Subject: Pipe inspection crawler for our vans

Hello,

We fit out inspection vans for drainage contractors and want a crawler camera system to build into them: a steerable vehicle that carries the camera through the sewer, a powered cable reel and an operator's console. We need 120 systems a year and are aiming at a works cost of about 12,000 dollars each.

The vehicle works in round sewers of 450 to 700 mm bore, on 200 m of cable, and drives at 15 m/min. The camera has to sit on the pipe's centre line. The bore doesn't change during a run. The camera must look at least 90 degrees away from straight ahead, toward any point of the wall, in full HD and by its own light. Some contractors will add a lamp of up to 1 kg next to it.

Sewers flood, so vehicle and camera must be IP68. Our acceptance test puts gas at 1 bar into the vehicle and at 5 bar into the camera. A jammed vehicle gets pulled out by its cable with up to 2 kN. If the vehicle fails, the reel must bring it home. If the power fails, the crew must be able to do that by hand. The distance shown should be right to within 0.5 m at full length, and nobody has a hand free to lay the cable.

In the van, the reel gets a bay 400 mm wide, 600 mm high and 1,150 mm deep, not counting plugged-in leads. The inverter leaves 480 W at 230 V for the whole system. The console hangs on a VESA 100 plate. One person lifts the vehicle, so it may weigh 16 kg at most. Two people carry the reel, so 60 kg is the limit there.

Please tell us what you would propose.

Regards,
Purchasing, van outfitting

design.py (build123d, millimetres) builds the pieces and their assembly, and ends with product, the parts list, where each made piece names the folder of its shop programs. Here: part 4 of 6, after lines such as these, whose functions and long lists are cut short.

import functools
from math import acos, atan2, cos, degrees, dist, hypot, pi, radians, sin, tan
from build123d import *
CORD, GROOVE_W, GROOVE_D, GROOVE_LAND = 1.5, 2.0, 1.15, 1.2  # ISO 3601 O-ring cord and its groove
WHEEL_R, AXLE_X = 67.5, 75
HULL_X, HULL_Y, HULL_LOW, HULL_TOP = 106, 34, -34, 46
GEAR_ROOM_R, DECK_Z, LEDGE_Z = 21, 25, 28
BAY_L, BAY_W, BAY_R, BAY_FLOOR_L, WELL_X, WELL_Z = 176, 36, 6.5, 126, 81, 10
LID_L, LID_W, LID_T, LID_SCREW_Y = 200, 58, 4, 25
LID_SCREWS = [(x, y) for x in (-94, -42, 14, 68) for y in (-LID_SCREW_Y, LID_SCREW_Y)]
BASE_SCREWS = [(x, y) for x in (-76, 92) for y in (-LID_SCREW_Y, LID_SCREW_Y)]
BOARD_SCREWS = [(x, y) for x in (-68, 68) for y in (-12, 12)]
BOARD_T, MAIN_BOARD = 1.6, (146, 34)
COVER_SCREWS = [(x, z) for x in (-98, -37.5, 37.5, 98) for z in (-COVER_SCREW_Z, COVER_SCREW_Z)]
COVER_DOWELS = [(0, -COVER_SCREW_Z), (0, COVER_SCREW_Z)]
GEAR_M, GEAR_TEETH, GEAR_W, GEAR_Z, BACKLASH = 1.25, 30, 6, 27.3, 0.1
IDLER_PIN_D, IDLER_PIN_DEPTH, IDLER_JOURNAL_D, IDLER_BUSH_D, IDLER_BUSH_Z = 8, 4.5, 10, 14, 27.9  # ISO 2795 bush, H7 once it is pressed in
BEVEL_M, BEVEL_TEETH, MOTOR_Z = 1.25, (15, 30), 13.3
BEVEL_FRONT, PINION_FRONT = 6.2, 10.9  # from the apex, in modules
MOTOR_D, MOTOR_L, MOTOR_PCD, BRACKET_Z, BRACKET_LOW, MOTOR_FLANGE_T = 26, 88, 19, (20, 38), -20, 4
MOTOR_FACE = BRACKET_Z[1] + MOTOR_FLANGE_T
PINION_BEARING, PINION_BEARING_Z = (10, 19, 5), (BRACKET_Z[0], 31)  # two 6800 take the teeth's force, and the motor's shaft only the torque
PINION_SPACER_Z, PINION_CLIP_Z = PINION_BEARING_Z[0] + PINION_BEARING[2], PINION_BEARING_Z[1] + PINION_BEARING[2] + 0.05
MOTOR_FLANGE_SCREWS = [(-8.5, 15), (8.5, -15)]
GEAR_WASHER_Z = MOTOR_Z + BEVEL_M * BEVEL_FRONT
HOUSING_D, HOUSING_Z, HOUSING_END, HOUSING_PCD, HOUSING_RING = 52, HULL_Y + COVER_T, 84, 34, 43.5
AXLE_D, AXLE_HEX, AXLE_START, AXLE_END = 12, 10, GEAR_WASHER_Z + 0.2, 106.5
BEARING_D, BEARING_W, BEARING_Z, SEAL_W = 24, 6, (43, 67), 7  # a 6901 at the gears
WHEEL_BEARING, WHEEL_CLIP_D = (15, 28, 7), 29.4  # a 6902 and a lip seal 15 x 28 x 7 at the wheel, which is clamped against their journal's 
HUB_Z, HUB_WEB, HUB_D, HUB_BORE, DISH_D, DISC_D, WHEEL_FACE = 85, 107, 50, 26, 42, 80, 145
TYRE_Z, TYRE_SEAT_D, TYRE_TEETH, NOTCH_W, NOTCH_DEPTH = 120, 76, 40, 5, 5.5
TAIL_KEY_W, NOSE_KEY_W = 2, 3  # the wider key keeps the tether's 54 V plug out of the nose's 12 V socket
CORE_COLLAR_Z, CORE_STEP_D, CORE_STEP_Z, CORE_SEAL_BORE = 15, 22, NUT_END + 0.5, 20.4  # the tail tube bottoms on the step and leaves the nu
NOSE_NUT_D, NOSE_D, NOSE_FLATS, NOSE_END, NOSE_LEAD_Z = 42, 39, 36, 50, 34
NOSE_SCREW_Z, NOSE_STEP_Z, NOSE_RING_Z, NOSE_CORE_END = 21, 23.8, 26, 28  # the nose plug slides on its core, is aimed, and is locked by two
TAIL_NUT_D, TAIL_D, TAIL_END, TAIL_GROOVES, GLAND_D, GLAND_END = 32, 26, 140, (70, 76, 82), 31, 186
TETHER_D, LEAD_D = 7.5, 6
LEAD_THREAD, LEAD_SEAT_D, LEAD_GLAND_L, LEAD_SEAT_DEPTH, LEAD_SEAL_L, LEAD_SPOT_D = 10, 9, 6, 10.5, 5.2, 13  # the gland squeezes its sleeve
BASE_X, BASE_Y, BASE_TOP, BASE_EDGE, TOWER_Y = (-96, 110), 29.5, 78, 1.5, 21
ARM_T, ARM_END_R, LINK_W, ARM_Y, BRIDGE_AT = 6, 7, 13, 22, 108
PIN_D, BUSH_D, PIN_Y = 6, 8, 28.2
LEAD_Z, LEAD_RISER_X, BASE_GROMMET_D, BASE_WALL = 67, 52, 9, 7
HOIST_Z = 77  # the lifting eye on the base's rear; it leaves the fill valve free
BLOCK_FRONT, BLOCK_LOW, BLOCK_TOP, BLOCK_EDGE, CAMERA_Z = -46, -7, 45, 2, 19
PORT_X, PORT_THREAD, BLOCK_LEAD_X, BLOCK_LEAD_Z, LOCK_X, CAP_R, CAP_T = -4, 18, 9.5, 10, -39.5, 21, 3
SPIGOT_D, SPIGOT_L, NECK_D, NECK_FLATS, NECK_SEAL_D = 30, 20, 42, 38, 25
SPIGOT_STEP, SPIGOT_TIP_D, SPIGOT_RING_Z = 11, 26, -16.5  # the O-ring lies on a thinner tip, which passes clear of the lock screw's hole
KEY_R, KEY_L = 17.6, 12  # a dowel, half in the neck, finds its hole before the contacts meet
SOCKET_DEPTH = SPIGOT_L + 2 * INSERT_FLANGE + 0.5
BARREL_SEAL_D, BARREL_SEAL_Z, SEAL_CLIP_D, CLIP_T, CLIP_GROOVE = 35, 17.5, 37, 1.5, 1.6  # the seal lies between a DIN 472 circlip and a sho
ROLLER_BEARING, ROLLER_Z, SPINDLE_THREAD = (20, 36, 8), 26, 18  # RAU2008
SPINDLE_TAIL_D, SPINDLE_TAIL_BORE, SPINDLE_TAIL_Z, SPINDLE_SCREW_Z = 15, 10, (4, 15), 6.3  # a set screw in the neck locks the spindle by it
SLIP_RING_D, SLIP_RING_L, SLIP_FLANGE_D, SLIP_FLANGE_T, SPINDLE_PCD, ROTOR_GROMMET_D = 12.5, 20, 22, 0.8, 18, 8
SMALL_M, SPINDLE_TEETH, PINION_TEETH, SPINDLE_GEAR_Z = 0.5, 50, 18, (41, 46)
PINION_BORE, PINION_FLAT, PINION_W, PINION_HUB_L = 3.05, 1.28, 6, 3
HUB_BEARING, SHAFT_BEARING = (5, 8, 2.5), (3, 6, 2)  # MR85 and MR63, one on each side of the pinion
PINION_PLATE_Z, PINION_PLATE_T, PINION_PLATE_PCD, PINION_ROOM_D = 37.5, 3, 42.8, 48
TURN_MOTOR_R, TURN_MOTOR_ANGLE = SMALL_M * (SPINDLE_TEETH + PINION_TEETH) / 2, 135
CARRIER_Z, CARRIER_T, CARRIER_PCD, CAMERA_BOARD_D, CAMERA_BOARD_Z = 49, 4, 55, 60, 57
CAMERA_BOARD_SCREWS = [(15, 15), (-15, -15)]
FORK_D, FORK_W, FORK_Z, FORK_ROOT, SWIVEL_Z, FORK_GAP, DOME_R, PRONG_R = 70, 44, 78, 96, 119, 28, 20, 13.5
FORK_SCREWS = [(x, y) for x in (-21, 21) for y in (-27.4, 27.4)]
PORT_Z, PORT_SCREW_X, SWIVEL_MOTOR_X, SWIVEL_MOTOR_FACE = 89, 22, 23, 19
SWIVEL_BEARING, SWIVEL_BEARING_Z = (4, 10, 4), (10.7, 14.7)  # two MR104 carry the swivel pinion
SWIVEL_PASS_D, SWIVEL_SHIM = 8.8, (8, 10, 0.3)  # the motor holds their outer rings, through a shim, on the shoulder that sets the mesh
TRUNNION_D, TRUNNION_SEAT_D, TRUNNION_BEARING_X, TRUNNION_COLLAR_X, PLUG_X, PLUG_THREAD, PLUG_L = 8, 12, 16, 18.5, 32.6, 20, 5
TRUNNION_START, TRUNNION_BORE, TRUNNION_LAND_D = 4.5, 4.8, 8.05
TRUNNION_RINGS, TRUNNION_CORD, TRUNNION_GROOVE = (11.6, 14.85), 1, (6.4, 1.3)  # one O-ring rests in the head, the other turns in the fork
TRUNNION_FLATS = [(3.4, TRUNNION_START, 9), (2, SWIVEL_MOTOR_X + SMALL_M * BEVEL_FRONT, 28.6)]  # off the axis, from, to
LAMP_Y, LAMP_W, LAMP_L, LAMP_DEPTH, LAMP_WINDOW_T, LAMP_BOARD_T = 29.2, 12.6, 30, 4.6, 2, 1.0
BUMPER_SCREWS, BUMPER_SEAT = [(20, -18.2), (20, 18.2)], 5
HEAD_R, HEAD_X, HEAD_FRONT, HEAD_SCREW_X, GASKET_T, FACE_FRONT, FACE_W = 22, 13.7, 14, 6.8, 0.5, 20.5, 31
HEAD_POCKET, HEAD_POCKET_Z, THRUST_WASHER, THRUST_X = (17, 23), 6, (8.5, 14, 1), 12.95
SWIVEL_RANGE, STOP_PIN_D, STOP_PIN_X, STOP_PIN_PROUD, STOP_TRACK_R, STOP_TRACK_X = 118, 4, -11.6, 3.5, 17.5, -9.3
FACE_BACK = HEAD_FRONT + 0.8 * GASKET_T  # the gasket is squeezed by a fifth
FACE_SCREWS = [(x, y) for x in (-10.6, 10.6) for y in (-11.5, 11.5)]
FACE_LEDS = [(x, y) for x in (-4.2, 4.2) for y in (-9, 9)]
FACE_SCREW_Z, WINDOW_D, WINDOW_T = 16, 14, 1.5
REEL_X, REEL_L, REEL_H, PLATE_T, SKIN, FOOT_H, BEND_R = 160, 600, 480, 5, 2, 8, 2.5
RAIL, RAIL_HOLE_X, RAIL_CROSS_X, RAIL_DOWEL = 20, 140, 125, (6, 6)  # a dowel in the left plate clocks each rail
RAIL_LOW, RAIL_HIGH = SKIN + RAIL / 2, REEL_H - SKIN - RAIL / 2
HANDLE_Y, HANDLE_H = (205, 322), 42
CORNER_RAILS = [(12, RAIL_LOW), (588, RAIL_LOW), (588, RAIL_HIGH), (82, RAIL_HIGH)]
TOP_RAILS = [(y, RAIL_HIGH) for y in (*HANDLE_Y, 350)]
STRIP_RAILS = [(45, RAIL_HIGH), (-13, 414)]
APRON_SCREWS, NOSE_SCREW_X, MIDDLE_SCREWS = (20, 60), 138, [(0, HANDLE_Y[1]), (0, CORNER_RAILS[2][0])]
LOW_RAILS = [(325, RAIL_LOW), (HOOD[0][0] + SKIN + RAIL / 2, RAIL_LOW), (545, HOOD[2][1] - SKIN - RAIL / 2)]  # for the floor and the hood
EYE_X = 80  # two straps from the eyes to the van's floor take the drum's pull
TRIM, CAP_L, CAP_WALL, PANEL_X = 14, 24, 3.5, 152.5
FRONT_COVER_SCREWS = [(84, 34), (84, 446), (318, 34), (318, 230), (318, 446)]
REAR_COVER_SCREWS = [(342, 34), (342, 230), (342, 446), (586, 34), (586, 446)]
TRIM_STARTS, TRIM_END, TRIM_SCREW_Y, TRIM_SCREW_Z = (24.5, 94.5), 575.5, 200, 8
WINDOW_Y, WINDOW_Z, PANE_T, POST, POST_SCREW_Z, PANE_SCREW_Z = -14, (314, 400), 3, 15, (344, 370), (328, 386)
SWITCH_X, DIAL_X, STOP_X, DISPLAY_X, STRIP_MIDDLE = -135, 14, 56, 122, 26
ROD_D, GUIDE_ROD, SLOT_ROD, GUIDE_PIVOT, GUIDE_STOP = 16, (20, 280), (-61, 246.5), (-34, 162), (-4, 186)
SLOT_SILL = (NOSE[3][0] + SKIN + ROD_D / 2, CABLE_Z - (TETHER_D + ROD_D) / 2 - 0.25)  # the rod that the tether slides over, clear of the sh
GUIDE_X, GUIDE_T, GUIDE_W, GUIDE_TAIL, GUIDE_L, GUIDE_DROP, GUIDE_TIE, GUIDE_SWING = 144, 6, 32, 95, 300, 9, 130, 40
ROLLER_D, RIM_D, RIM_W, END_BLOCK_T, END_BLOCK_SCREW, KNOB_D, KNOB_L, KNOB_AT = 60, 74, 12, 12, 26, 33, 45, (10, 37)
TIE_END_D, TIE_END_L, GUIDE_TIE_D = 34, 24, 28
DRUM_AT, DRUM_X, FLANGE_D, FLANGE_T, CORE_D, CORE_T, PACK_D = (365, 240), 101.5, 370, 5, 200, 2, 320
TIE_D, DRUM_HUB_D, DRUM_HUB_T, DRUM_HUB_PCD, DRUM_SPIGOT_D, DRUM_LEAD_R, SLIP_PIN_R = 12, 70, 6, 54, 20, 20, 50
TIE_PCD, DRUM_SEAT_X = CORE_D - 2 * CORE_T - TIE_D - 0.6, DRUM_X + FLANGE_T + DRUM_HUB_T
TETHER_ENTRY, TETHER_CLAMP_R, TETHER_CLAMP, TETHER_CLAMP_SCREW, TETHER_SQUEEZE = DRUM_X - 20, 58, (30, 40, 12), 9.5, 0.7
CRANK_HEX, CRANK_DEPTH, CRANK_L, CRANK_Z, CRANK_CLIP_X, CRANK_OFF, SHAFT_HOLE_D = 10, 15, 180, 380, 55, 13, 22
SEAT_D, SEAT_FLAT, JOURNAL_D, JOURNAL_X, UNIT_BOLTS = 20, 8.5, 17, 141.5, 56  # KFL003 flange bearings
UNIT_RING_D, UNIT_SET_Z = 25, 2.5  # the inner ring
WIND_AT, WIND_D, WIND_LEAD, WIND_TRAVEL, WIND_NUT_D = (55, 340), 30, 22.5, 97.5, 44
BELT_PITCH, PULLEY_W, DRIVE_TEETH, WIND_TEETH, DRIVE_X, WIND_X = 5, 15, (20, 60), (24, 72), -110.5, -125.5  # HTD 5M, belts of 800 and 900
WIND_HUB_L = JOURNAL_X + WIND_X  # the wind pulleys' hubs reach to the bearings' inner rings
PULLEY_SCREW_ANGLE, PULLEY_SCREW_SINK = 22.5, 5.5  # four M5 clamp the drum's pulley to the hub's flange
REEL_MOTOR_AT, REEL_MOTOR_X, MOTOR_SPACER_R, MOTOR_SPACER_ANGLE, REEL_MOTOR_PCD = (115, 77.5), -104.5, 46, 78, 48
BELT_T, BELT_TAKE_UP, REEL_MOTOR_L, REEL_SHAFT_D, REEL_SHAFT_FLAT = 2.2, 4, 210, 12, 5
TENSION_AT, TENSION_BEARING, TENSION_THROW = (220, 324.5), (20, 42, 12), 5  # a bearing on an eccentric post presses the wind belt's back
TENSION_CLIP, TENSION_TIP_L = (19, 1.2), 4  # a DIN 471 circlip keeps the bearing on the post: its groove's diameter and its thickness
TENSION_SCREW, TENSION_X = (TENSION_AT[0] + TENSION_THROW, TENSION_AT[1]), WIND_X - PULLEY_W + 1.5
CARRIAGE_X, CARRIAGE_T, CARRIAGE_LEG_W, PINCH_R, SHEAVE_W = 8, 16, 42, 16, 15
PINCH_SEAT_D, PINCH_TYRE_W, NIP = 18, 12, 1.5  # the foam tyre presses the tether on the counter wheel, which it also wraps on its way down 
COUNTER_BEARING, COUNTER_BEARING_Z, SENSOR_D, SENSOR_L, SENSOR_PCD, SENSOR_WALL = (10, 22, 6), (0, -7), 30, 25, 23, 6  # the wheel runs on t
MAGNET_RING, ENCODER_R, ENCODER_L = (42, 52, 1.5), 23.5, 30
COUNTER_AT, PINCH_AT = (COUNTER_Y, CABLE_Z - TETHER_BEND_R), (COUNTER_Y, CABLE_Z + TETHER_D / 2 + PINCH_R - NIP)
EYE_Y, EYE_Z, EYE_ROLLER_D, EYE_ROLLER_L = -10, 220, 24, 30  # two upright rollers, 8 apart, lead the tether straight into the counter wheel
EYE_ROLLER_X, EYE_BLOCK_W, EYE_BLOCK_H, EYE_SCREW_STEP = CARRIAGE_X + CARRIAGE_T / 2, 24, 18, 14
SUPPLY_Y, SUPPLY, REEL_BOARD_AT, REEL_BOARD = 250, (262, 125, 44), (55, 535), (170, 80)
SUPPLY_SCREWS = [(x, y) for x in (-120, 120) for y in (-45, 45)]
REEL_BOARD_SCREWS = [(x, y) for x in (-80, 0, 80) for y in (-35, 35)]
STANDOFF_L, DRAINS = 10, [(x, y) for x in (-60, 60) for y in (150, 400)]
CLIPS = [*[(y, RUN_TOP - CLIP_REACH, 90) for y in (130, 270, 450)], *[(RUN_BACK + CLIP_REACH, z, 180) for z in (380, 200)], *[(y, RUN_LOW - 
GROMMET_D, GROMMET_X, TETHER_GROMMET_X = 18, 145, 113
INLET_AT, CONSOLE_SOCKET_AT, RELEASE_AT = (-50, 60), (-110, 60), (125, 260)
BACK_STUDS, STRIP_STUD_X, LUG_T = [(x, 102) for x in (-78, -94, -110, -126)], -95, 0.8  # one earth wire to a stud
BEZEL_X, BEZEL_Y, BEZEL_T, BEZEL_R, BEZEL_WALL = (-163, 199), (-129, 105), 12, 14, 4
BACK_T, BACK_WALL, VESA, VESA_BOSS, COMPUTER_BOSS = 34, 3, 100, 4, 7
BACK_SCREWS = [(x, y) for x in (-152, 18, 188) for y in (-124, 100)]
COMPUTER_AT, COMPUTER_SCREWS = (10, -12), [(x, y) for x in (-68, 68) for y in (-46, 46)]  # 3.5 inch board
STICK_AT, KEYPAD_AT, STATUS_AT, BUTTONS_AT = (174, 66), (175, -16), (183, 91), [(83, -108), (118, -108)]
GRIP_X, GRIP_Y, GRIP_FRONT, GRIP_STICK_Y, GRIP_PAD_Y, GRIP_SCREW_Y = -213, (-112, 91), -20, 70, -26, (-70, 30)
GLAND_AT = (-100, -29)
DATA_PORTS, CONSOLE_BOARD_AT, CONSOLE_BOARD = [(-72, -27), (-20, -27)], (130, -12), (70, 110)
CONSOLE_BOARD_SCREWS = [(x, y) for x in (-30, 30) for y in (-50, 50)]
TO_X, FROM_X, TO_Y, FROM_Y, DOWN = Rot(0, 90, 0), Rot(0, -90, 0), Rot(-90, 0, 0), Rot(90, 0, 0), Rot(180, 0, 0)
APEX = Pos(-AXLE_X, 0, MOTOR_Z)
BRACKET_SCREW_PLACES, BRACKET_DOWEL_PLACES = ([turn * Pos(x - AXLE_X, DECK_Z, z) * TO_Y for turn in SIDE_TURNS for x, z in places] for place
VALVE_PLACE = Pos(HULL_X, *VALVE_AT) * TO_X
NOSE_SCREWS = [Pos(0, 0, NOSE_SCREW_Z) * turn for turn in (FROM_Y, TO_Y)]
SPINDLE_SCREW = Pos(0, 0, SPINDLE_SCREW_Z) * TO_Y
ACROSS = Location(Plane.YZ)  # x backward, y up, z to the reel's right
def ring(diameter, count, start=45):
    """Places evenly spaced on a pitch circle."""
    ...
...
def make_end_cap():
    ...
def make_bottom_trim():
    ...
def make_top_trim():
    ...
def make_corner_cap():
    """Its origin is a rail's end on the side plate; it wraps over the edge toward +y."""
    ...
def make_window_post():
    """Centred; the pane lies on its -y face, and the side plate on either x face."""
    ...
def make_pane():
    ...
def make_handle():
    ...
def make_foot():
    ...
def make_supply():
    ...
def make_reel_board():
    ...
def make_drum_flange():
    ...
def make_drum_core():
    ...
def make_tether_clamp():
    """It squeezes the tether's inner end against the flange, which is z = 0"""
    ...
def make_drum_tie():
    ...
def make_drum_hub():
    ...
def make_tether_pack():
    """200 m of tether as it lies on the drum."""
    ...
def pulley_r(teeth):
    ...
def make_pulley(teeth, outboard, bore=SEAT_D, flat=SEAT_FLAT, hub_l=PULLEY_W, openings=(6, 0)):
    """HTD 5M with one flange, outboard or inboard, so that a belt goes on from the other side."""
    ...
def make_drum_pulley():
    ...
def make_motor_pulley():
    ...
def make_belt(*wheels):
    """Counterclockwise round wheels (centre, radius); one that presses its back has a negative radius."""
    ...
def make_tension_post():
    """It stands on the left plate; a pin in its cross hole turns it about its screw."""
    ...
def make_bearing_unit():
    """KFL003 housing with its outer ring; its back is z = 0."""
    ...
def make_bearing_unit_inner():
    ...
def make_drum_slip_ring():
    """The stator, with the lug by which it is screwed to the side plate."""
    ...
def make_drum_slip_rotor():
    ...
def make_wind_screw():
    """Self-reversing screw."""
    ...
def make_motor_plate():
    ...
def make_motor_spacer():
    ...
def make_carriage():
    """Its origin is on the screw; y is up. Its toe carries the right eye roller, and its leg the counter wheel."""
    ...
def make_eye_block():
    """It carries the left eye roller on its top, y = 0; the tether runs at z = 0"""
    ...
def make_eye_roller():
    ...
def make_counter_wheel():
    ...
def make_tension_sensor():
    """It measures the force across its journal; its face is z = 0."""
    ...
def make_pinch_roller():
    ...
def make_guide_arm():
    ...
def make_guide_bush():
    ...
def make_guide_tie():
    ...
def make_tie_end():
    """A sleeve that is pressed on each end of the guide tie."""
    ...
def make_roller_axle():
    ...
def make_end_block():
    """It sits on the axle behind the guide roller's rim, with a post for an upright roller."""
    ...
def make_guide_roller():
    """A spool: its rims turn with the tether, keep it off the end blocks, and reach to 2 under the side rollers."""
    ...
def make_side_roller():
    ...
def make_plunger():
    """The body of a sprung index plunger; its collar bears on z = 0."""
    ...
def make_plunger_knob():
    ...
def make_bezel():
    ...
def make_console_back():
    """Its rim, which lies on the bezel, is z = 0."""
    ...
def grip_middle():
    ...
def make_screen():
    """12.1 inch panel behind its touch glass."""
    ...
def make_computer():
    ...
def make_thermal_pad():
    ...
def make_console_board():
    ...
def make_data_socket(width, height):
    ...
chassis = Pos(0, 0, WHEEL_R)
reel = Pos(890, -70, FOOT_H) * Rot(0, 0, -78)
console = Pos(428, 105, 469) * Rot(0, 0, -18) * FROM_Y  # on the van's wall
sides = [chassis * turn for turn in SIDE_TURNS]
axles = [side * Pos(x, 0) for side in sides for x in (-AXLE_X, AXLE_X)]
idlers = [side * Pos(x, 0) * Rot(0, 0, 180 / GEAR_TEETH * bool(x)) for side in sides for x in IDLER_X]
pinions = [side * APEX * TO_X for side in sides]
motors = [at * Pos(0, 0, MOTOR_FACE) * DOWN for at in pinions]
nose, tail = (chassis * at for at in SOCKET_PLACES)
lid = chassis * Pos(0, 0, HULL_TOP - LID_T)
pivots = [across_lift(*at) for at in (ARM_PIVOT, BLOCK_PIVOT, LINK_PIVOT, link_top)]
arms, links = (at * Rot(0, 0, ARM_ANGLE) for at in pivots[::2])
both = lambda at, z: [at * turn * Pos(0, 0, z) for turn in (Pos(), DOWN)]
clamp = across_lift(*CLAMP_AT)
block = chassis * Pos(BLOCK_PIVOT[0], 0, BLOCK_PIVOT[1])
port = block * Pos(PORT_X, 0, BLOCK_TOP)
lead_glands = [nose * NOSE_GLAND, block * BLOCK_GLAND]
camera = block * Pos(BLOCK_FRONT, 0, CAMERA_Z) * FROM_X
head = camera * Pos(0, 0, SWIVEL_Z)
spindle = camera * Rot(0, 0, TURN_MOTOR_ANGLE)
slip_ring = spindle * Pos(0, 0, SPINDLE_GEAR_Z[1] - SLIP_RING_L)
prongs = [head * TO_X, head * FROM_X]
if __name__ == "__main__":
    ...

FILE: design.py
    turn_motor = camera * Pos(*TURN_MOTOR_AT, CARRIER_Z + CARRIER_T)
    turn_pinion = camera * Pos(*TURN_MOTOR_AT) * Rot(0, 0, TURN_MOTOR_ANGLE + 180 / PINION_TEETH)
    swivel_pinion = head * Pos(SWIVEL_MOTOR_X, 0) * DOWN
    swivel_motor = swivel_pinion * Pos(0, 0, SWIVEL_MOTOR_FACE) * DOWN
    lamps = [camera * Rot(0, 0, turn) * Pos(0, LAMP_Y, FORK_Z) for turn in (180, 0)]

    across = reel * ACROSS
    outer, skin = REEL_X + PLATE_T, REEL_X + PLATE_T + SKIN
    flanks = lambda points, x: [across * turn * Pos(y, k * z, x) for k, turn in ((1, Pos()), (-1, DOWN)) for y, z in points]
    trims = lambda start, z, up: [reel * Location(Plane((k * skin, (start + TRIM_END) / 2, z), (-k, 0, 0), (0, k * up, 0))) for k in (1, -1)]
    posts = [reel * Pos(k * (REEL_X - POST / 2), WINDOW_Y + PANE_T + POST / 2, sum(WINDOW_Z) / 2) for k in (1, -1)]
    strip, back = reel * PANEL, lambda x, z: reel * Pos(x, REEL_L, z) * TO_Y
    guard = reel * Pos(0, CORNER_RAILS[3][0] + RAIL / 2 + SKIN, 0)
    board_posts = [reel * Pos(REEL_BOARD_AT[0] + x, REEL_BOARD_AT[1] + y) for x, y in REEL_BOARD_SCREWS]
    clips = [across * Pos(y, z, k * REEL_X) * Rot(0, 0, angle) * turn for k, turn in ((1, DOWN), (-1, Pos())) for y, z, angle in CLIPS]
    earth = reel * Pos(-RAIL_HOLE_X, CORNER_RAILS[1][0], SKIN + RAIL)
    studs = [at * Pos(0, 0, -SKIN - LUG_T) * DOWN for at in (*[back(*at) for at in BACK_STUDS], strip * Pos(STRIP_STUD_X, 0) * Rot(0, 0, 90))]
    drum, wind, guide = (across * Pos(*at) for at in (DRUM_AT, WIND_AT, GUIDE_PIVOT))
    journals = flanks([DRUM_AT, WIND_AT], JOURNAL_X)
    ties = [drum * Rot(0, 0, 45 + 90 * k) * Pos(TIE_PCD / 2, 0) for k in range(4)]
    core_pins = [at * Pos((CORE_D - TIE_PCD) / 2 - 10.1, 0) * TO_X for at in ties]
    reel_motor = across * Pos(*REEL_MOTOR_AT, REEL_MOTOR_X)
    motor_pulley = reel_motor * Pos(0, 0, DRIVE_X - REEL_MOTOR_X) * DOWN
    drum_pulley = drum * Pos(0, 0, DRIVE_X) * DOWN
    tether_clamp, core_grommet = drum * Pos(0, 0, DRUM_X) * TETHER_CLAMP_PLACE, drum * Pos(CORE_D / 2 - 0.3, 0, TETHER_ENTRY) * TO_X
    tension, plunger = across * Pos(*TENSION_AT, TENSION_X), across * Pos(*LOCK_AT, outer)
    counter, pinch = (across * Pos(*at) for at in (COUNTER_AT, PINCH_AT))
    sensor, encoder = counter * Pos(0, 0, CARRIAGE_X + SENSOR_WALL) * Rot(0, 180, 0), counter * Pos(0, ENCODER_R, CARRIAGE_X)
    eye = across * Pos(EYE_Y, EYE_Z)
    eye_rollers = [eye * Pos(0, 0, k * EYE_ROLLER_X) * TO_Y for k in (-1, 1)]
    roller = guide * Pos(-GUIDE_L, -GUIDE_DROP)
    end_blocks = [roller * Pos(0, 0, k * (GUIDE_X - END_BLOCK_T / 2)) for k in (1, -1)]
    uprights = [at * Pos(*KNOB_AT) * TO_Y for at in end_blocks]

    grip = console * Pos((GRIP_X + BEZEL_X[0]) / 2, 0, GRIP_FRONT)
    sticks = [console * Pos(*STICK_AT), grip * Pos(0, GRIP_STICK_Y)]
    computer = console * Pos(*COMPUTER_AT, BACK_WALL + COMPUTER_BOSS - BEZEL_T - BACK_T)
    console_board = console * Pos(*CONSOLE_BOARD_AT, BACK_WALL + COMPUTER_BOSS - BEZEL_T - BACK_T)
    data_ports = [console * Pos(BEZEL_X[1], *at) * TO_X * Rot(0, 0, 90) for at in DATA_PORTS]
    grip_screws = [console * Pos(BEZEL_X[0], y, grip_middle()) * TO_X for y in GRIP_SCREW_Y]
    gland = console * Pos(BEZEL_X[1], *GLAND_AT) * TO_X

    each = lambda piece, places: [at * piece for at in places]
    lifted = lambda places, z, turn=Pos(): [at * Pos(0, 0, z) * turn for at in places]

    assembly = Compound(children=[
        chassis * make_hull(),  # Hull-1
        lid * make_lid(),  # Lid-1
        lid * Pos(0, 0, GROOVE_D - CORD / 2) * make_laid_o_ring(BAY_L, BAY_W, BAY_R),  # Lid seal-1
        *each(make_screw("countersunk", 3, 10), [lid * Pos(x, y, LID_T) for x, y in LID_SCREWS]),  # Lid screw
        chassis * Pos(0, 0, LEDGE_Z) * make_main_board(),  # Main board-1
        *each(make_screw("button", 3, 6), [chassis * Pos(x, y, LEDGE_Z + BOARD_T) for x, y in BOARD_SCREWS]),  # Main board screw
        *each(make_side_cover(), lifted(sides, HULL_Y)),  # Side cover
        *each(make_laid_o_ring(2 * (AXLE_X + GEAR_ROOM_R), 2 * GEAR_ROOM_R, GEAR_ROOM_R), lifted(sides, HULL_Y + GROOVE_D - CORD / 2)),  # Cover seal
        *each(make_screw("countersunk", 3, 12), [side * Pos(x, z, HOUSING_Z) for side in sides for x, z in COVER_SCREWS]),  # Cover screw
        *each(make_dowel(), [side * Pos(x, z, HULL_Y - 7) for side in sides for x, z in COVER_DOWELS]),  # Cover dowel
        *each(make_axle_housing(), axles),  # Axle housing
        *each(make_o_ring(HOUSING_RING - CORD), lifted(axles, HOUSING_Z + GROOVE_D / 2)),  # Housing seal
        *each(make_screw("countersunk", 3, 12), [axle * Pos(0, 0, HULL_Y) * at * DOWN for axle in axles for at in ring(HOUSING_PCD, 4)]),  # Housing screw
        *each(make_axle(), axles),  # Axle
        *each(make_inner_ring(AXLE_D, BEARING_D, BEARING_W), lifted(axles, BEARING_Z[0])),  # Axle bearing inner
        *each(make_outer_ring(AXLE_D, BEARING_D, BEARING_W), lifted(axles, BEARING_Z[0])),  # Axle bearing outer
        *each(make_inner_ring(*WHEEL_BEARING), lifted(axles, BEARING_Z[1])),  # Wheel bearing inner
        *each(make_outer_ring(*WHEEL_BEARING), lifted(axles, BEARING_Z[1])),  # Wheel bearing outer
        *each(make_circlip(WHEEL_CLIP_D, 1.2), lifted(axles, BEARING_Z[1] + WHEEL_BEARING[2] + 0.1)),  # Axle circlip
        *each(make_lip_seal(*WHEEL_BEARING[:2], SEAL_W), lifted(axles, HOUSING_END - SEAL_W - 0.6)),  # Axle seal
        *each(make_axle_gear(), lifted(axles, GEAR_Z)),  # Axle gear
        *each(make_idler(), lifted(idlers, GEAR_Z)),  # Idler
        *each(make_sleeve(IDLER_JOURNAL_D, IDLER_BUSH_D + 0.04, 6), lifted(idlers, IDLER_BUSH_Z)),  # Idler bush
        *each(make_idler_pin(), idlers),  # Idler pin
        *each(make_bevel(BEVEL_M, *BEVEL_TEETH[::-1], BEVEL_M * BEVEL_FRONT, GEAR_Z - MOTOR_Z, 20, hexagon(AXLE_HEX), 180 / BEVEL_TEETH[1]), [side * APEX for side in sides]),  # Bevel wheel
        *each(make_gear_spacer(), lifted(axles[1::2], GEAR_WASHER_Z)),  # Gear spacer
        *each(make_sleeve(5.3, 15, 1.2), lifted(axles, GEAR_WASHER_Z, DOWN)),  # Gear washer
        *each(make_screw("button", 5, 10), lifted(axles, GEAR_WASHER_Z - 1.2, DOWN)),  # Gear screw
        *each(make_motor_bracket(), pinions),  # Motor bracket
        *each(make_screw("countersunk", 4, 10), [chassis * at for at in BRACKET_SCREW_PLACES]),  # Bracket screw
        *each(make_dowel(4), [chassis * at * DOWN for at in BRACKET_DOWEL_PLACES]),  # Bracket dowel
        *each(make_motor_flange(), lifted(pinions, BRACKET_Z[1])),  # Motor flange
        *each(make_screw("cap", 4, 12), [at * Pos(x, y, MOTOR_FACE) for at in pinions for x, y in MOTOR_FLANGE_SCREWS]),  # Motor flange screw
        *each(make_gearmotor(MOTOR_D, MOTOR_L, 6, (12, 2), (3, MOTOR_PCD, 4, 45)), motors),  # Drive motor
        *each(make_motor_shaft(6, 17, 3), motors),  # Drive shaft
        *each(make_screw("countersunk", 3, 8), [motor * Pos(0, 0, MOTOR_FLANGE_T) * at for motor in motors for at in ring(MOTOR_PCD, 4)]),  # Drive motor screw
        *each(make_bevel_pinion(), pinions),  # Bevel pinion
        *each(make_inner_ring(*PINION_BEARING), [at * Pos(0, 0, z) for at in pinions for z in PINION_BEARING_Z]),  # Pinion bearing inner
        *each(make_outer_ring(*PINION_BEARING), [at * Pos(0, 0, z) for at in pinions for z in PINION_BEARING_Z]),  # Pinion bearing outer
        *each(make_sleeve(10.2, 12.5, PINION_BEARING_Z[1] - PINION_SPACER_Z), lifted(pinions, PINION_SPACER_Z)),  # Pinion spacer
        *each(make_shaft_circlip(PINION_BEARING[0] - 0.4, 1), lifted(pinions, PINION_CLIP_Z)),  # Pinion circlip
        *each(make_wheel_hub(), axles),  # Wheel hub
        *each(make_tyre(), lifted(axles, TYRE_Z)),  # Tyre
        *each(make_sleeve(6.4, 18, 1.6), lifted(axles, HUB_WEB)),  # Wheel washer
        *each(make_screw("cap", 6, 12), lifted(axles, HUB_WEB + 1.6)),  # Wheel screw
        nose * make_socket(NOSE_KEY_W),  # Nose socket-1
        tail * make_socket(TAIL_KEY_W),  # Socket-1
        nose * make_nose_core(),  # Nose core-1
        tail * make_plug_core(),  # Plug core-1
        *each(make_o_ring(18), [nose * Pos(0, 0, NOSE_RING_Z), tail * Pos(0, 0, CORE_STEP_Z + GROOVE_W / 2)]),  # Core seal
        nose * make_coupling_nut(NOSE_NUT_D),  # Nose nut-1
        nose * make_nose_plug(),  # Nose plug-1
        *each(make_screw("set", 3, 8), [nose * at * Pos(0, 0, CORE_STEP_D / 2 - 1 + 8) for at in NOSE_SCREWS]),  # Nose screw
        *each(make_sleeve(LEAD_D, LEAD_SEAT_D, LEAD_SEAL_L), lifted(lead_glands, -LEAD_SEAT_DEPTH)),  # Lead seal
        lead_glands[0] * make_lead_gland(),  # Lead gland-1
        lead_glands[1] * make_block_gland(),  # Block gland-1
        tail * make_coupling_nut(TAIL_NUT_D),  # Tail nut-1
        tail * make_tail_tube(),  # Tail tube-1
        tail * make_potting(),  # Potting-1
        tail * make_gland_ring(),  # Gland ring-1
        tail * make_tail_gland(),  # Tail gland-1
        *each(make_fill_valve(), [chassis * VALVE_PLACE, port * Pos(0, 0, CAP_T), camera * Pos(0, -FORK_W / 2, PORT_Z) * FROM_Y]),  # Fill valve

        chassis * make_lift_base(),  # Lift base-1
        chassis * Pos(BASE_X[1], 0, HOIST_Z) * TO_X * make_lashing_eye(12),  # Lifting eye-1
        chassis * Pos(BASE_X[0], 0, LEAD_Z) * FROM_X * make_grommet(BASE_GROMMET_D, BASE_WALL),  # Base grommet-1
        *each(make_screw("cap", 4, 40), [chassis * Pos(x, y, BASE_TOP - 4) for x, y in BASE_SCREWS]),  # Base screw
        *each(make_lift_arm(), [arms * Pos(0, 0, z) for z in (ARM_Y, -ARM_Y - ARM_T)]),  # Lift arm
        *each(make_lift_link(), both(links, ARM_Y)),  # Lift link
        links * Pos(BRIDGE_AT, 0) * make_link_bridge(),  # Link bridge-1
        *each(make_screw("countersunk", 3, 12), both(links * Pos(BRIDGE_AT, 0), ARM_Y + ARM_T)),  # Bridge screw
        *each(make_pivot_pin(), pivots),  # Pivot pin
        *each(make_flanged_bush(PIN_D + 0.02, BUSH_D + 0.04, ARM_T, 12, 0.9), [at for pivot in pivots for at in both(pivot, ARM_Y)]),  # Pivot bush
        *each(make_sleeve(3.2, 9, 0.8), [at for pivot in pivots for at in both(pivot, PIN_Y)]),  # Pivot washer
        *each(make_screw("button", 3, 8), [at for pivot in pivots for at in both(pivot, PIN_Y + 0.8)]),  # Pivot screw
        *each(make_sleeve(6.4, 18, ARM_Y - TOWER_Y), both(clamp, TOWER_Y)),  # Friction washer
        *each(make_clamp_washer(), both(clamp, ARM_Y + ARM_T)),  # Clamp washer
        *each(make_screw("cap", 6, 20), both(clamp, ARM_Y + ARM_T + 3)),  # Clamp screw
        block * make_head_block(),  # Head block-1
        port * make_port_cap(),  # Port cap-1
        block * Pos(LOCK_X, 0, CAMERA_Z - SPIGOT_D / 2 + 2.02 - 12) * DOWN * make_screw("set", 5, 12),  # Lock screw-1
        camera * Pos(0, 0, -SOCKET_DEPTH) * make_insert(pins=False),  # Contact insert-1
        camera * Pos(0, 0, -SPIGOT_L) * DOWN * make_insert(pins=True),  # Pin insert-1
        camera * Pos(KEY_R, 0, -KEY_L / 2) * make_dowel(3, KEY_L),  # Camera key-1
        camera * make_neck(),  # Neck-1
        camera * Pos(0, 0, SPIGOT_RING_Z) * make_o_ring(23.5),  # Neck seal-1
        spindle * make_spindle(),  # Spindle-1
        camera * SPINDLE_SCREW * Pos(0, 0, SPINDLE_TAIL_D / 2 + 10) * make_screw("set", 4, 10),  # Spindle screw-1
        slip_ring * make_slip_ring(),  # Slip ring-1
        slip_ring * make_slip_ring_rotor(),  # Slip rotor-1
        *each(make_screw("cap", 1.6, 4), [slip_ring * Pos(0, 0, SLIP_RING_L + SLIP_FLANGE_T) * at for at in ring(SPINDLE_PCD, 2, 90)]),  # Stator screw
        camera * Pos(0, 0, ROLLER_Z) * make_inner_ring(*ROLLER_BEARING),  # Roller bearing inner-1
        camera * Pos(0, 0, ROLLER_Z) * make_outer_ring(*ROLLER_BEARING),  # Roller bearing outer-1
        camera * Pos(0, 0, ROLLER_Z + ROLLER_BEARING[2] + 0.1) * make_circlip(ROLLER_BEARING[1] + 2, CLIP_T),  # Barrel circlip-1
        camera * Pos(0, 0, BARREL_SEAL_Z) * make_lip_seal(NECK_SEAL_D, BARREL_SEAL_D, SEAL_W),  # Barrel seal-1
        camera * Pos(0, 0, BARREL_SEAL_Z - CLIP_GROOVE) * make_circlip(SEAL_CLIP_D, CLIP_T),  # Seal circlip-1
        camera * make_barrel(),  # Barrel-1
        camera * Pos(0, 0, PINION_PLATE_Z) * make_pinion_plate(),  # Pinion plate-1
        *each(make_screw("cap", 2.5, 8), [camera * Pos(0, 0, PINION_PLATE_Z + PINION_PLATE_T) * at for at in ring(PINION_PLATE_PCD, 3, 75)]),  # Pinion plate screw
        turn_pinion * Pos(0, 0, SPINDLE_GEAR_Z[0] - PINION_HUB_L) * make_inner_ring(*HUB_BEARING),  # Hub bearing inner-1
        turn_pinion * Pos(0, 0, SPINDLE_GEAR_Z[0] - PINION_HUB_L) * make_outer_ring(*HUB_BEARING),  # Hub bearing outer-1
        turn_pinion * Pos(0, 0, CARRIER_Z) * make_inner_ring(*SHAFT_BEARING),  # Shaft bearing inner-1
        turn_pinion * Pos(0, 0, CARRIER_Z) * make_outer_ring(*SHAFT_BEARING),  # Shaft bearing outer-1
        camera * Pos(0, 0, CARRIER_Z) * make_carrier(),  # Carrier-1
        camera * Pos(0, 0, CARRIER_Z + CARRIER_T) * make_grommet(ROTOR_GROMMET_D, CARRIER_T),  # Rotor grommet-1
        *each(make_screw("button", 3, 10), [camera * Pos(0, 0, CARRIER_Z + CARRIER_T) * at for at in ring(CARRIER_PCD, 3, 75)]),  # Carrier screw
        turn_motor * DOWN * make_gearmotor(13, 38, 3, (5.95, 1.5), (1.6, 9.6, 2, 135)),  # Rotation motor-1
        turn_pinion * Pos(0, 0, CARRIER_Z + CARRIER_T) * DOWN * make_motor_shaft(3, 12, 5),  # Rotation shaft-1
        *each(make_screw("cap", 1.6, 6), [turn_motor * Pos(0, 0, -CARRIER_T) * at * DOWN for at in ring(9.6, 2)]),  # Rotation motor screw
        turn_pinion * Pos(0, 0, SPINDLE_GEAR_Z[0]) * make_pinion(),  # Pinion-1
        camera * Pos(0, 0, CAMERA_BOARD_Z) * make_camera_board(),  # Camera board-1
        *each(make_sleeve(2.7, 5, CAMERA_BOARD_Z - CARRIER_Z - CARRIER_T), [camera * Pos(x, y, CARRIER_Z + CARRIER_T) for x, y in CAMERA_BOARD_SCREWS]),  # Board spacer
        *each(make_screw("button", 2.5, 10), [camera * Pos(x, y, CAMERA_BOARD_Z + BOARD_T) for x, y in CAMERA_BOARD_SCREWS]),  # Camera board screw
        camera * make_fork(),  # Fork-1
        camera * Pos(0, 0, 69) * make_o_ring(59.5),  # Fork seal-1
        *each(make_screw("button", 3, 12), [camera * Pos(x, y, FORK_Z) for x, y in FORK_SCREWS]),  # Fork screw
        *each(make_screw("set", 6, 16), [camera * Pos(x, -21, PORT_Z) * FROM_Y for x in (PORT_SCREW_X, -PORT_SCREW_X)]),  # Prong screw
        *each(make_prong_plug(), lifted(prongs, PLUG_X)),  # Prong plug
        camera * make_bumper(),  # Top bumper-1
        camera * Rot(0, 0, 180) * make_bumper(),  # Bottom bumper-1
        *each(make_screw("cap", 2.5, 10), [head * Pos(k * x, y, BUMPER_SEAT) for k in (1, -1) for x, y in BUMPER_SCREWS]),  # Bumper screw
        *each(make_lamp_board(), lifted(lamps, -LAMP_DEPTH)),  # Lamp board
        *each(make_lamp_resin(), lifted(lamps, LAMP_BOARD_T - LAMP_DEPTH)),  # Lamp resin
        *each(make_lamp_window(), lifted(lamps, -LAMP_WINDOW_T)),  # Lamp window
        *each(make_inner_ring(TRUNNION_D, TRUNNION_SEAT_D, TRUNNION_COLLAR_X - TRUNNION_BEARING_X), lifted(prongs, TRUNNION_BEARING_X)),  # Trunnion bearing inner
        *each(make_outer_ring(TRUNNION_D, TRUNNION_SEAT_D, TRUNNION_COLLAR_X - TRUNNION_BEARING_X), lifted(prongs, TRUNNION_BEARING_X)),  # Trunnion bearing outer
        swivel_motor * make_gearmotor(10, 33, 2),  # Swivel motor-1
        swivel_motor * make_motor_shaft(2, 8.4, 0.2),  # Swivel shaft-1
        swivel_pinion * make_swivel_pinion(),  # Swivel pinion-1
        *each(make_inner_ring(*SWIVEL_BEARING), [swivel_pinion * Pos(0, 0, z) for z in SWIVEL_BEARING_Z]),  # Swivel bearing inner
        *each(make_outer_ring(*SWIVEL_BEARING), [swivel_pinion * Pos(0, 0, z) for z in SWIVEL_BEARING_Z]),  # Swivel bearing outer
        swivel_motor * make_sleeve(*SWIVEL_SHIM),  # Swivel shim-1
        camera * Pos(STOP_PIN_X, 0, FORK_ROOT + STOP_PIN_PROUD) * DOWN * make_dowel(STOP_PIN_D),  # Stop pin-1
        prongs[0] * Rot(0, 0, -90) * Pos(0, 0, SWIVEL_MOTOR_X) * make_bevel(SMALL_M, *BEVEL_TEETH[::-1], SMALL_M * BEVEL_FRONT, 5.6, 9, flatted(5, 2.02)),  # Swivel wheel-1
        prongs[0] * Rot(0, 0, -90) * make_drive_trunnion(),  # Drive trunnion-1
        prongs[1] * make_hollow_trunnion(),  # Hollow trunnion-1
        prongs[1] * Pos(0, 0, TRUNNION_START) * make_sleeve(4.2, TRUNNION_BORE + 0.08, 15),  # Wire liner-1
        head * make_camera_head(),  # Camera head-1
        *each(make_o_ring(6.3, TRUNNION_CORD), [prong * Pos(0, 0, x) for prong in prongs for x in TRUNNION_RINGS]),  # Head seal
        *each(make_sleeve(*THRUST_WASHER), lifted(prongs, THRUST_X)),  # Thrust washer
        *each(make_screw("set", 3, 16), [head * Pos(x, -16 - y, 0) * FROM_Y for x, y in ((HEAD_SCREW_X, TRUNNION_FLATS[0][0]), (-HEAD_SCREW_X, TRUNNION_D / 2 - 0.01))]),  # Trunnion screw
        head * Pos(0, 0, HEAD_FRONT) * make_face_gasket(),  # Face gasket-1
        head * make_face_plate(),  # Face plate-1
        *each(make_screw("cap", 2, 6), [head * Pos(x, y, FACE_SCREW_Z) for x, y in FACE_SCREWS]),  # Face screw
        head * Pos(0, 0, FACE_BACK) * make_imager(),  # Imager-1
        head * Pos(0, 0, FACE_FRONT - WINDOW_T) * make_disc(WINDOW_D, WINDOW_T),  # Lens window-1
        *each(make_led(), [head * Pos(x, y, FACE_BACK) for x, y in FACE_LEDS]),  # Head LED
        across * Pos(0, 0, REEL_X) * make_right_plate(),  # Right plate-1
        across * Pos(0, 0, -REEL_X) * make_left_plate(),  # Left plate-1
        *each(make_rail(), [reel * at for at in RAIL_PLACES]),  # Rail
        reel * ANCHOR_PLACE * make_anchor_rail(),  # Anchor rail-1
        *each(make_apron_block(), [reel * UNDER_APRON[0] * Rot(0, 0, turn) * Pos(REEL_X, 0) for turn in (0, 180)]),  # Apron block
        *each(make_dowel(), [across * Pos(*at, -outer) for at in RAIL_DOWELS]),  # Rail dowel
        *each(make_screw("countersunk", 5, 16), flanks(HIDDEN_RAILS, outer)),  # Rail screw
        *each(make_corner_cap(), [at * Rot(0, 0, turn) for at, turn in zip(flanks(CORNER_RAILS, outer), (180, 180, 0, 0, 0, 0, 180, 180))]),  # Corner cap
        *each(make_screw("button", 5, 20), flanks(CORNER_RAILS, outer + CAP_WALL)),  # Corner screw
        *each(make_end_cap(), [across * Pos(0, 0, x) for x in (outer, -skin)]),  # End cap
        *each(make_screw("button", 5, 16), flanks(STRIP_RAILS, skin)),  # End cap screw
        *each(make_rod(), [across * Pos(*at) for at in RODS]),  # Rod
        across * Pos(*SLOT_SILL) * make_sill_rod(),  # Sill rod-1
        *each(make_screw("countersunk", 6, 16), flanks([*RODS, SLOT_SILL], outer)),  # Rod screw
        plunger * make_plunger(),  # Plunger-1
        plunger * make_plunger_knob(),  # Plunger knob-1
        *each(make_shaft_plug(), [*flanks([WIND_AT], outer), flanks([DRUM_AT], outer)[1]]),  # Shaft plug
        *each(make_cable_clip(), clips),  # Cable clip
        *each(make_screw("button", 4, 6), lifted(clips, 2)),  # Clip screw
        *each(make_front_cover(), [across * Pos(0, 0, x) for x in (outer, -skin)]),  # Front cover
        across * Pos(0, 0, outer) * make_rear_cover(),  # Rear cover-1
        across * Pos(0, 0, -skin) * make_crank_cover(),  # Crank cover-1
        *each(make_bottom_trim(), trims(TRIM_STARTS[0], 0, 1)),  # Bottom trim
        *each(make_top_trim(), trims(TRIM_STARTS[1], REEL_H, -1)),  # Top trim
        *each(make_screw("button", 4, 6), flanks(FRONT_COVER_SCREWS + REAR_COVER_SCREWS + TRIM_SCREWS, skin)),  # Side screw
        reel * Pos(0, 0, REEL_H - SKIN) * make_front_top(),  # Front top-1
        reel * Pos(0, 0, REEL_H - SKIN) * make_rear_top(),  # Rear top-1
        *each(make_screw("button", 4, 10), [reel * Pos(x, y, REEL_H) for x, y in on_rails(*[y for y, z in (STRIP_RAILS[0], *CORNER_RAILS[2:], TOP_RAILS[2])]) + MIDDLE_SCREWS]),  # Top screw
        reel * make_floor(),  # Floor-1
        *each(make_foot(), [reel * Pos(x, y) * DOWN for x, y in on_rails(*[y for y, z in CORNER_RAILS[:2]])]),  # Foot
        *each(make_screw("button", 4, 12), [reel * Pos(x, y, -3) * DOWN for x, y in on_rails(*[y for y, z in CORNER_RAILS[:2]])]),  # Foot screw
        reel * Pos(0, REEL_L, 0) * FROM_Y * make_back_panel(),  # Back panel-1
        *each(make_screw("button", 4, 10), [back(x, z) for x, z in on_rails(RAIL_LOW, RAIL_HIGH, x=RAIL_CROSS_X)]),  # Back screw
        *each(make_lashing_eye(), [back(*at) for at in on_rails(RAIL_LOW, x=EYE_X)]),  # Lashing eye
        back(*RELEASE_AT) * make_panel_part(12, 30, [(9, 0), (9, 3), (4, 3), (4, 10), (14, 13), (14, 22, 3), (0, 22)]),  # Brake release-1
        *each(make_crank_clip(), [back(*at) for at in on_rails(CRANK_Z, x=CRANK_CLIP_X)]),  # Crank clip
        back(0, CRANK_Z) * Pos(0, 0, CRANK_OFF) * make_crank(),  # Crank-1
        guard * FROM_Y * make_splash_guard(),  # Splash guard-1
        *each(make_screw("button", 4, 10), [guard * Pos(x, 0, z) * TO_Y for x, z in on_rails(RAIL_HIGH, x=RAIL_CROSS_X)]),  # Guard screw
        reel * make_front_panel(),  # Front panel-1
        *each(make_screw("button", 4, 10), [reel * at for at in FRONT_SCREW_PLACES]),  # Front screw
        reel * make_control_strip(),  # Control strip-1
        *each(make_window_post(), posts),  # Window post
        *each(make_screw("countersunk", 4, 16), flanks([(WINDOW_Y + PANE_T + POST / 2, z) for z in POST_SCREW_Z], outer)),  # Post screw
        reel * Pos(0, WINDOW_Y + PANE_T, 0) * FROM_Y * make_pane(),  # Pane-1
        *each(make_screw("button", 4, 10), [reel * Pos(x, WINDOW_Y, z) * FROM_Y for x, z in on_rails(*PANE_SCREW_Z, x=REEL_X - POST / 2)]),  # Pane screw
        *each(make_handle(), [reel * Pos(x, y, REEL_H) for x, y in on_rails(sum(HANDLE_Y) / 2)]),  # Handle
        *each(make_screw("cap", 4, 20), [reel * Pos(x, y, REEL_H + 6) for x, y in on_rails(*HANDLE_Y)]),  # Handle screw
        strip * Pos(SWITCH_X, 0) * make_snap_in(22, 26, 22, (16, 20, 3)),  # Mains switch-1
        strip * Pos(DISPLAY_X, 0) * make_counter_display(),  # Counter display-1
        strip * Pos(DIAL_X, 0) * make_panel_part(12, 18, [(9, 0), (8, 13, 1.5), (0, 13)]),  # Tension dial-1
        strip * Pos(STOP_X, 0) * make_sleeve(22.3, 46, 1),  # Stop collar-1
        strip * Pos(STOP_X, 0, 1) * make_stop_button(),  # Stop button-1
        strip * Pos(STOP_X, 0, -SKIN) * make_panel_nut(22),  # Stop nut-1
        back(*INLET_AT) * make_snap_in(27, 31, 25, (22, 16, -2)),  # Mains inlet-1
        back(*CONSOLE_SOCKET_AT) * make_panel_part(16, 14, [(11, 0), (11, 14, -1), (8, 14), (6, 34), (0, 34)]),  # Console socket-1
        reel * Pos(0, SUPPLY_Y, SKIN) * make_supply(),  # Supply-1
        *each(make_screw("button", 4, 8), [reel * Pos(x, SUPPLY_Y + y) * DOWN for x, y in SUPPLY_SCREWS]),  # Supply screw
        *each(make_screw("button", 4, 10), [reel * Pos(x, y) * DOWN for x, y in on_rails(*[y for y, z in LOW_RAILS[:2]])]),  # Floor rail screw
        *each(make_screw("button", 3, 6), lifted(board_posts, 0, DOWN)),  # Floor screw
        *each(make_standoff(), lifted(board_posts, SKIN)),  # Standoff
        reel * Pos(*REEL_BOARD_AT, SKIN + STANDOFF_L) * make_reel_board(),  # Reel board-1
        *each(make_screw("button", 3, 6), lifted(board_posts, SKIN + STANDOFF_L + BOARD_T)),  # Reel board screw
        reel * make_board_roof(),  # Board roof-1
        reel * make_roof_seal(),  # Roof seal-1
        *each(make_screw("button", 4, 10), [reel * at for at in HOOD_SCREW_PLACES]),  # Roof screw
        *each(make_grommet(GROMMET_D, SKIN), [*[reel * at for at in HOOD_GROMMET_PLACES], core_grommet]),  # Reel grommet
        *each(make_weld_stud(), studs),  # Earth stud
        *each(make_ring_lug(), lifted([*studs, earth], LUG_T)),  # Earth lug
        *each(make_sleeve(4.3, 8, LUG_T), [*studs, earth]),  # Earth washer
        *each(make_earth_nut(), lifted(studs, 2 * LUG_T)),  # Earth nut
        earth * Pos(0, 0, 2 * LUG_T) * make_screw("button", 4, 8),  # Earth screw-1
        *each(make_drum_flange(), both(drum, DRUM_X)),  # Drum flange
        drum * Pos(0, 0, -DRUM_X) * make_drum_core(),  # Drum core-1
        *each(make_drum_tie(), ties),  # Drum tie
        *each(make_dowel(), core_pins),  # Core pin
        *each(make_screw("button", 6, 16), [end * at for end in both(drum, DRUM_X + FLANGE_T) for at in ring(TIE_PCD, 4)]),  # Tie screw
        *each(make_drum_hub(), both(drum, 0)),  # Drum hub
        *each(make_screw("button", 5, 10), [end * at * DOWN for end in both(drum, DRUM_X) for at in ring(DRUM_HUB_PCD, 4)]),  # Hub screw
        drum * make_tether_pack(),  # Tether pack-1
        tether_clamp * make_tether_clamp(),  # Tether clamp-1
        *each(make_screw("button", 5, 16), [tether_clamp * Pos(k * TETHER_CLAMP_SCREW, 0, FLANGE_T) for k in (-1, 1)]),  # Tether clamp screw
        drum * Pos(0, 0, JOURNAL_X - 25) * make_drum_slip_ring(),  # Drum slip ring-1
        drum * Pos(0, 0, DRUM_SEAT_X) * make_drum_slip_rotor(),  # Drum slip rotor-1
        drum * Pos(0, SLIP_PIN_R, outer) * make_screw("countersunk", 4, 12),  # Slip ring screw-1
        *each(make_bearing_unit(), flanks([DRUM_AT, WIND_AT], REEL_X)),  # Bearing unit

        *each(make_bearing_unit_inner(), journals),  # Bearing unit inner
        *each(make_screw("set", 4, 4), [at * Pos(JOURNAL_D / 2 + 3.99, 0, UNIT_SET_Z) * TO_X for at in journals]),  # Journal screw
        *each(make_screw("countersunk", 6, 20), flanks(UNIT_SCREWS, outer)),  # Unit screw
        *each(make_lock_nut(), lifted(flanks(UNIT_SCREWS, REEL_X), -7, DOWN)),  # Unit nut
        drum_pulley * make_drum_pulley(),  # Drum pulley-1
        *each(make_screw("cap", 5, 16), [drum_pulley * Pos(0, 0, PULLEY_W - PULLEY_SCREW_SINK) * at for at in ring(DRUM_HUB_PCD, 4, PULLEY_SCREW_ANGLE)]),  # Drum pulley screw
        drum * Pos(0, 0, WIND_X) * DOWN * make_pulley(WIND_TEETH[0], outboard=False, hub_l=WIND_HUB_L),  # Wind drive pulley-1
        wind * Pos(0, 0, WIND_X) * DOWN * make_pulley(WIND_TEETH[1], outboard=True, hub_l=WIND_HUB_L),  # Wind pulley-1
        motor_pulley * make_motor_pulley(),  # Motor pulley-1
        motor_pulley * Pos(REEL_SHAFT_FLAT + 6, 0, PULLEY_W / 2) * TO_X * make_screw("set", 4, 6),  # Pulley screw-1
        across * Pos(0, 0, DRIVE_X - PULLEY_W + 1.5) * make_belt(*zip((REEL_MOTOR_AT, DRUM_AT), map(pulley_r, DRIVE_TEETH))),  # Drive belt-1
        across * Pos(0, 0, TENSION_X) * make_belt((DRUM_AT, pulley_r(WIND_TEETH[0])), (TENSION_AT, -TENSION_BEARING[1] / 2 - BELT_T), (WIND_AT, pulley_r(WIND_TEETH[1]))),  # Wind belt-1
        across * Pos(*TENSION_AT, -REEL_X) * make_tension_post(),  # Tension post-1
        across * Pos(*TENSION_SCREW, -outer) * DOWN * make_screw("countersunk", 6, 16),  # Tension screw-1
        tension * make_inner_ring(*TENSION_BEARING),  # Tension bearing inner-1
        tension * make_outer_ring(*TENSION_BEARING),  # Tension bearing outer-1
        tension * Pos(0, 0, TENSION_BEARING[2]) * make_shaft_circlip(*TENSION_CLIP),  # Tension circlip-1
        reel_motor * DOWN * make_gearmotor(62, REEL_MOTOR_L, REEL_SHAFT_D, (32, 3), (5, REEL_MOTOR_PCD, 4, 45 - MOTOR_SPACER_ANGLE)),  # Reel motor-1
        reel_motor * DOWN * make_motor_shaft(REEL_SHAFT_D, 21, 6),  # Reel motor shaft-1
        reel_motor * Pos(0, 0, -PLATE_T) * make_motor_plate(),  # Motor plate-1
        *each(make_screw("countersunk", 5, 12), [reel_motor * Pos(0, 0, -PLATE_T) * at * DOWN for at in ring(REEL_MOTOR_PCD, 4, MOTOR_SPACER_ANGLE + 45)]),  # Reel motor screw
        *each(make_motor_spacer(), [reel_motor * Pos(y, z, -(REEL_X + REEL_MOTOR_X + PLATE_T) / 2) for y, z in MOTOR_SPACERS]),  # Motor spacer
        *each(make_screw("cap", 6, 16), [reel_motor * Pos(y, z) for y, z in MOTOR_SPACERS]),  # Motor plate screw
        *each(make_screw("countersunk", 6, 16), [reel_motor * Pos(y, z, -outer - REEL_MOTOR_X) * DOWN for y, z in MOTOR_SPACERS]),  # Spacer screw
        wind * make_wind_screw(),  # Wind screw-1
        wind * Pos(0, 0, CARRIAGE_X - 4) * make_sleeve(WIND_D + 0.1, WIND_NUT_D - 0.04, CARRIAGE_T + 8),  # Wind nut-1
        wind * Pos(WIND_NUT_D / 2 + 5.98, 0, CARRIAGE_X + CARRIAGE_T / 2) * TO_X * make_screw("set", 4, 6),  # Wind nut screw-1
        wind * Pos(0, 0, CARRIAGE_X) * make_carriage(),  # Carriage-1
        across * Pos(*GUIDE_ROD, CARRIAGE_X - 12) * make_sleeve(ROD_D + 0.1, 20.04, CARRIAGE_T + 24),  # Carriage bush-1
        encoder * make_disc(8, ENCODER_L),  # Encoder-1
        encoder * Pos(0, 0, CARRIAGE_T) * DOWN * make_panel_nut(8),  # Encoder nut-1
        sensor * make_tension_sensor(),  # Tension sensor-1
        *each(make_screw("countersunk", 3, 10), [counter * Pos(0, 0, CARRIAGE_X) * at * DOWN for at in SENSOR_SCREWS]),  # Sensor screw
        counter * make_counter_wheel(),  # Counter wheel-1
        counter * Pos(0, 0, SHEAVE_W / 2) * DOWN * make_sleeve(*MAGNET_RING),  # Magnet ring-1
        *each(make_inner_ring(*COUNTER_BEARING), [counter * Pos(0, 0, z) for z in COUNTER_BEARING_Z]),  # Counter bearing inner
        *each(make_outer_ring(*COUNTER_BEARING), [counter * Pos(0, 0, z) for z in COUNTER_BEARING_Z]),  # Counter bearing outer
        counter * Pos(0, 0, COUNTER_BEARING_Z[1] - 0.05) * DOWN * make_sleeve(4.3, 12, 1),  # Counter washer-1
        counter * Pos(0, 0, COUNTER_BEARING_Z[1] - 1.05) * DOWN * make_screw("button", 4, 8),  # Counter screw-1
        pinch * make_pinch_roller(),  # Pinch roller-1
        pinch * Pos(0, 0, -PINCH_TYRE_W / 2) * make_sleeve(PINCH_SEAT_D - 0.4, 2 * PINCH_R, PINCH_TYRE_W),  # Pinch tyre-1
        pinch * Pos(0, 0, CARRIAGE_X) * DOWN * make_shoulder_screw(16),  # Pinch screw-1
        eye * make_eye_block(),  # Eye block-1
        *each(make_screw("cap", 4, 25), [eye * Pos(x, y, CARRIAGE_X + CARRIAGE_T) for x, y in EYE_SCREWS]),  # Eye block screw
        *each(make_eye_roller(), eye_rollers),  # Eye roller
        *each(make_shoulder_screw(EYE_ROLLER_L), eye_rollers),  # Eye roller screw
        *each(make_guide_arm(), [guide * Pos(0, 0, x) for x in (GUIDE_X, -GUIDE_X - GUIDE_T)]),  # Guide arm
        *each(make_guide_bush(), lifted(both(guide, GUIDE_X + GUIDE_T), 0, DOWN)),  # Guide bush
        guide * Pos(-GUIDE_TIE, 0) * make_guide_tie(),  # Guide tie-1
        *each(make_tie_end(), both(guide * Pos(-GUIDE_TIE, 0), GUIDE_X - TIE_END_L)),  # Tie end
        roller * make_roller_axle(),  # Roller axle-1
        roller * make_guide_roller(),  # Guide roller-1
        *each(make_end_block(), end_blocks),  # End block
        *each(make_screw("button", 6, 16), [both(at, GUIDE_X + GUIDE_T)[k] for k in (0, 1) for at in (guide * Pos(-GUIDE_TIE, 0), roller, roller * Pos(END_BLOCK_SCREW, 0))]),  # Guide screw
        *each(make_side_roller(), uprights),  # Side roller
        *each(make_shoulder_screw(40), uprights),  # Side roller screw
        console * make_bezel(),  # Bezel-1
        console * make_screen(),  # Screen-1
        console * Pos(0, 0, -BEZEL_T) * make_console_back(),  # Console back-1
        *each(make_screw("cap", 3, 12), [console * Pos(x, y, -BEZEL_T - 6) * DOWN for x, y in BACK_SCREWS]),  # Console screw
        *each(make_sleeve(3, 4.08, 5), lifted(grip_screws, -5.4)),  # Grip insert
        computer * make_computer(),  # Computer-1
        computer * Pos(0, 0, -COMPUTER_BOSS) * make_thermal_pad(),  # Thermal pad-1
        console_board * make_console_board(),  # Console board-1
        *each(make_screw("button", 3, 6), [at * Pos(x, y, BOARD_T) for at, screws in ((computer, COMPUTER_SCREWS), (console_board, CONSOLE_BOARD_SCREWS)) for x, y in screws]),  # Computer screw
        data_ports[0] * make_data_socket(13, 6),  # USB socket-1
        data_ports[1] * make_data_socket(12, 10),  # Network socket-1
        *each(make_panel_nut(22), lifted(data_ports, -BACK_WALL)),  # Socket nut
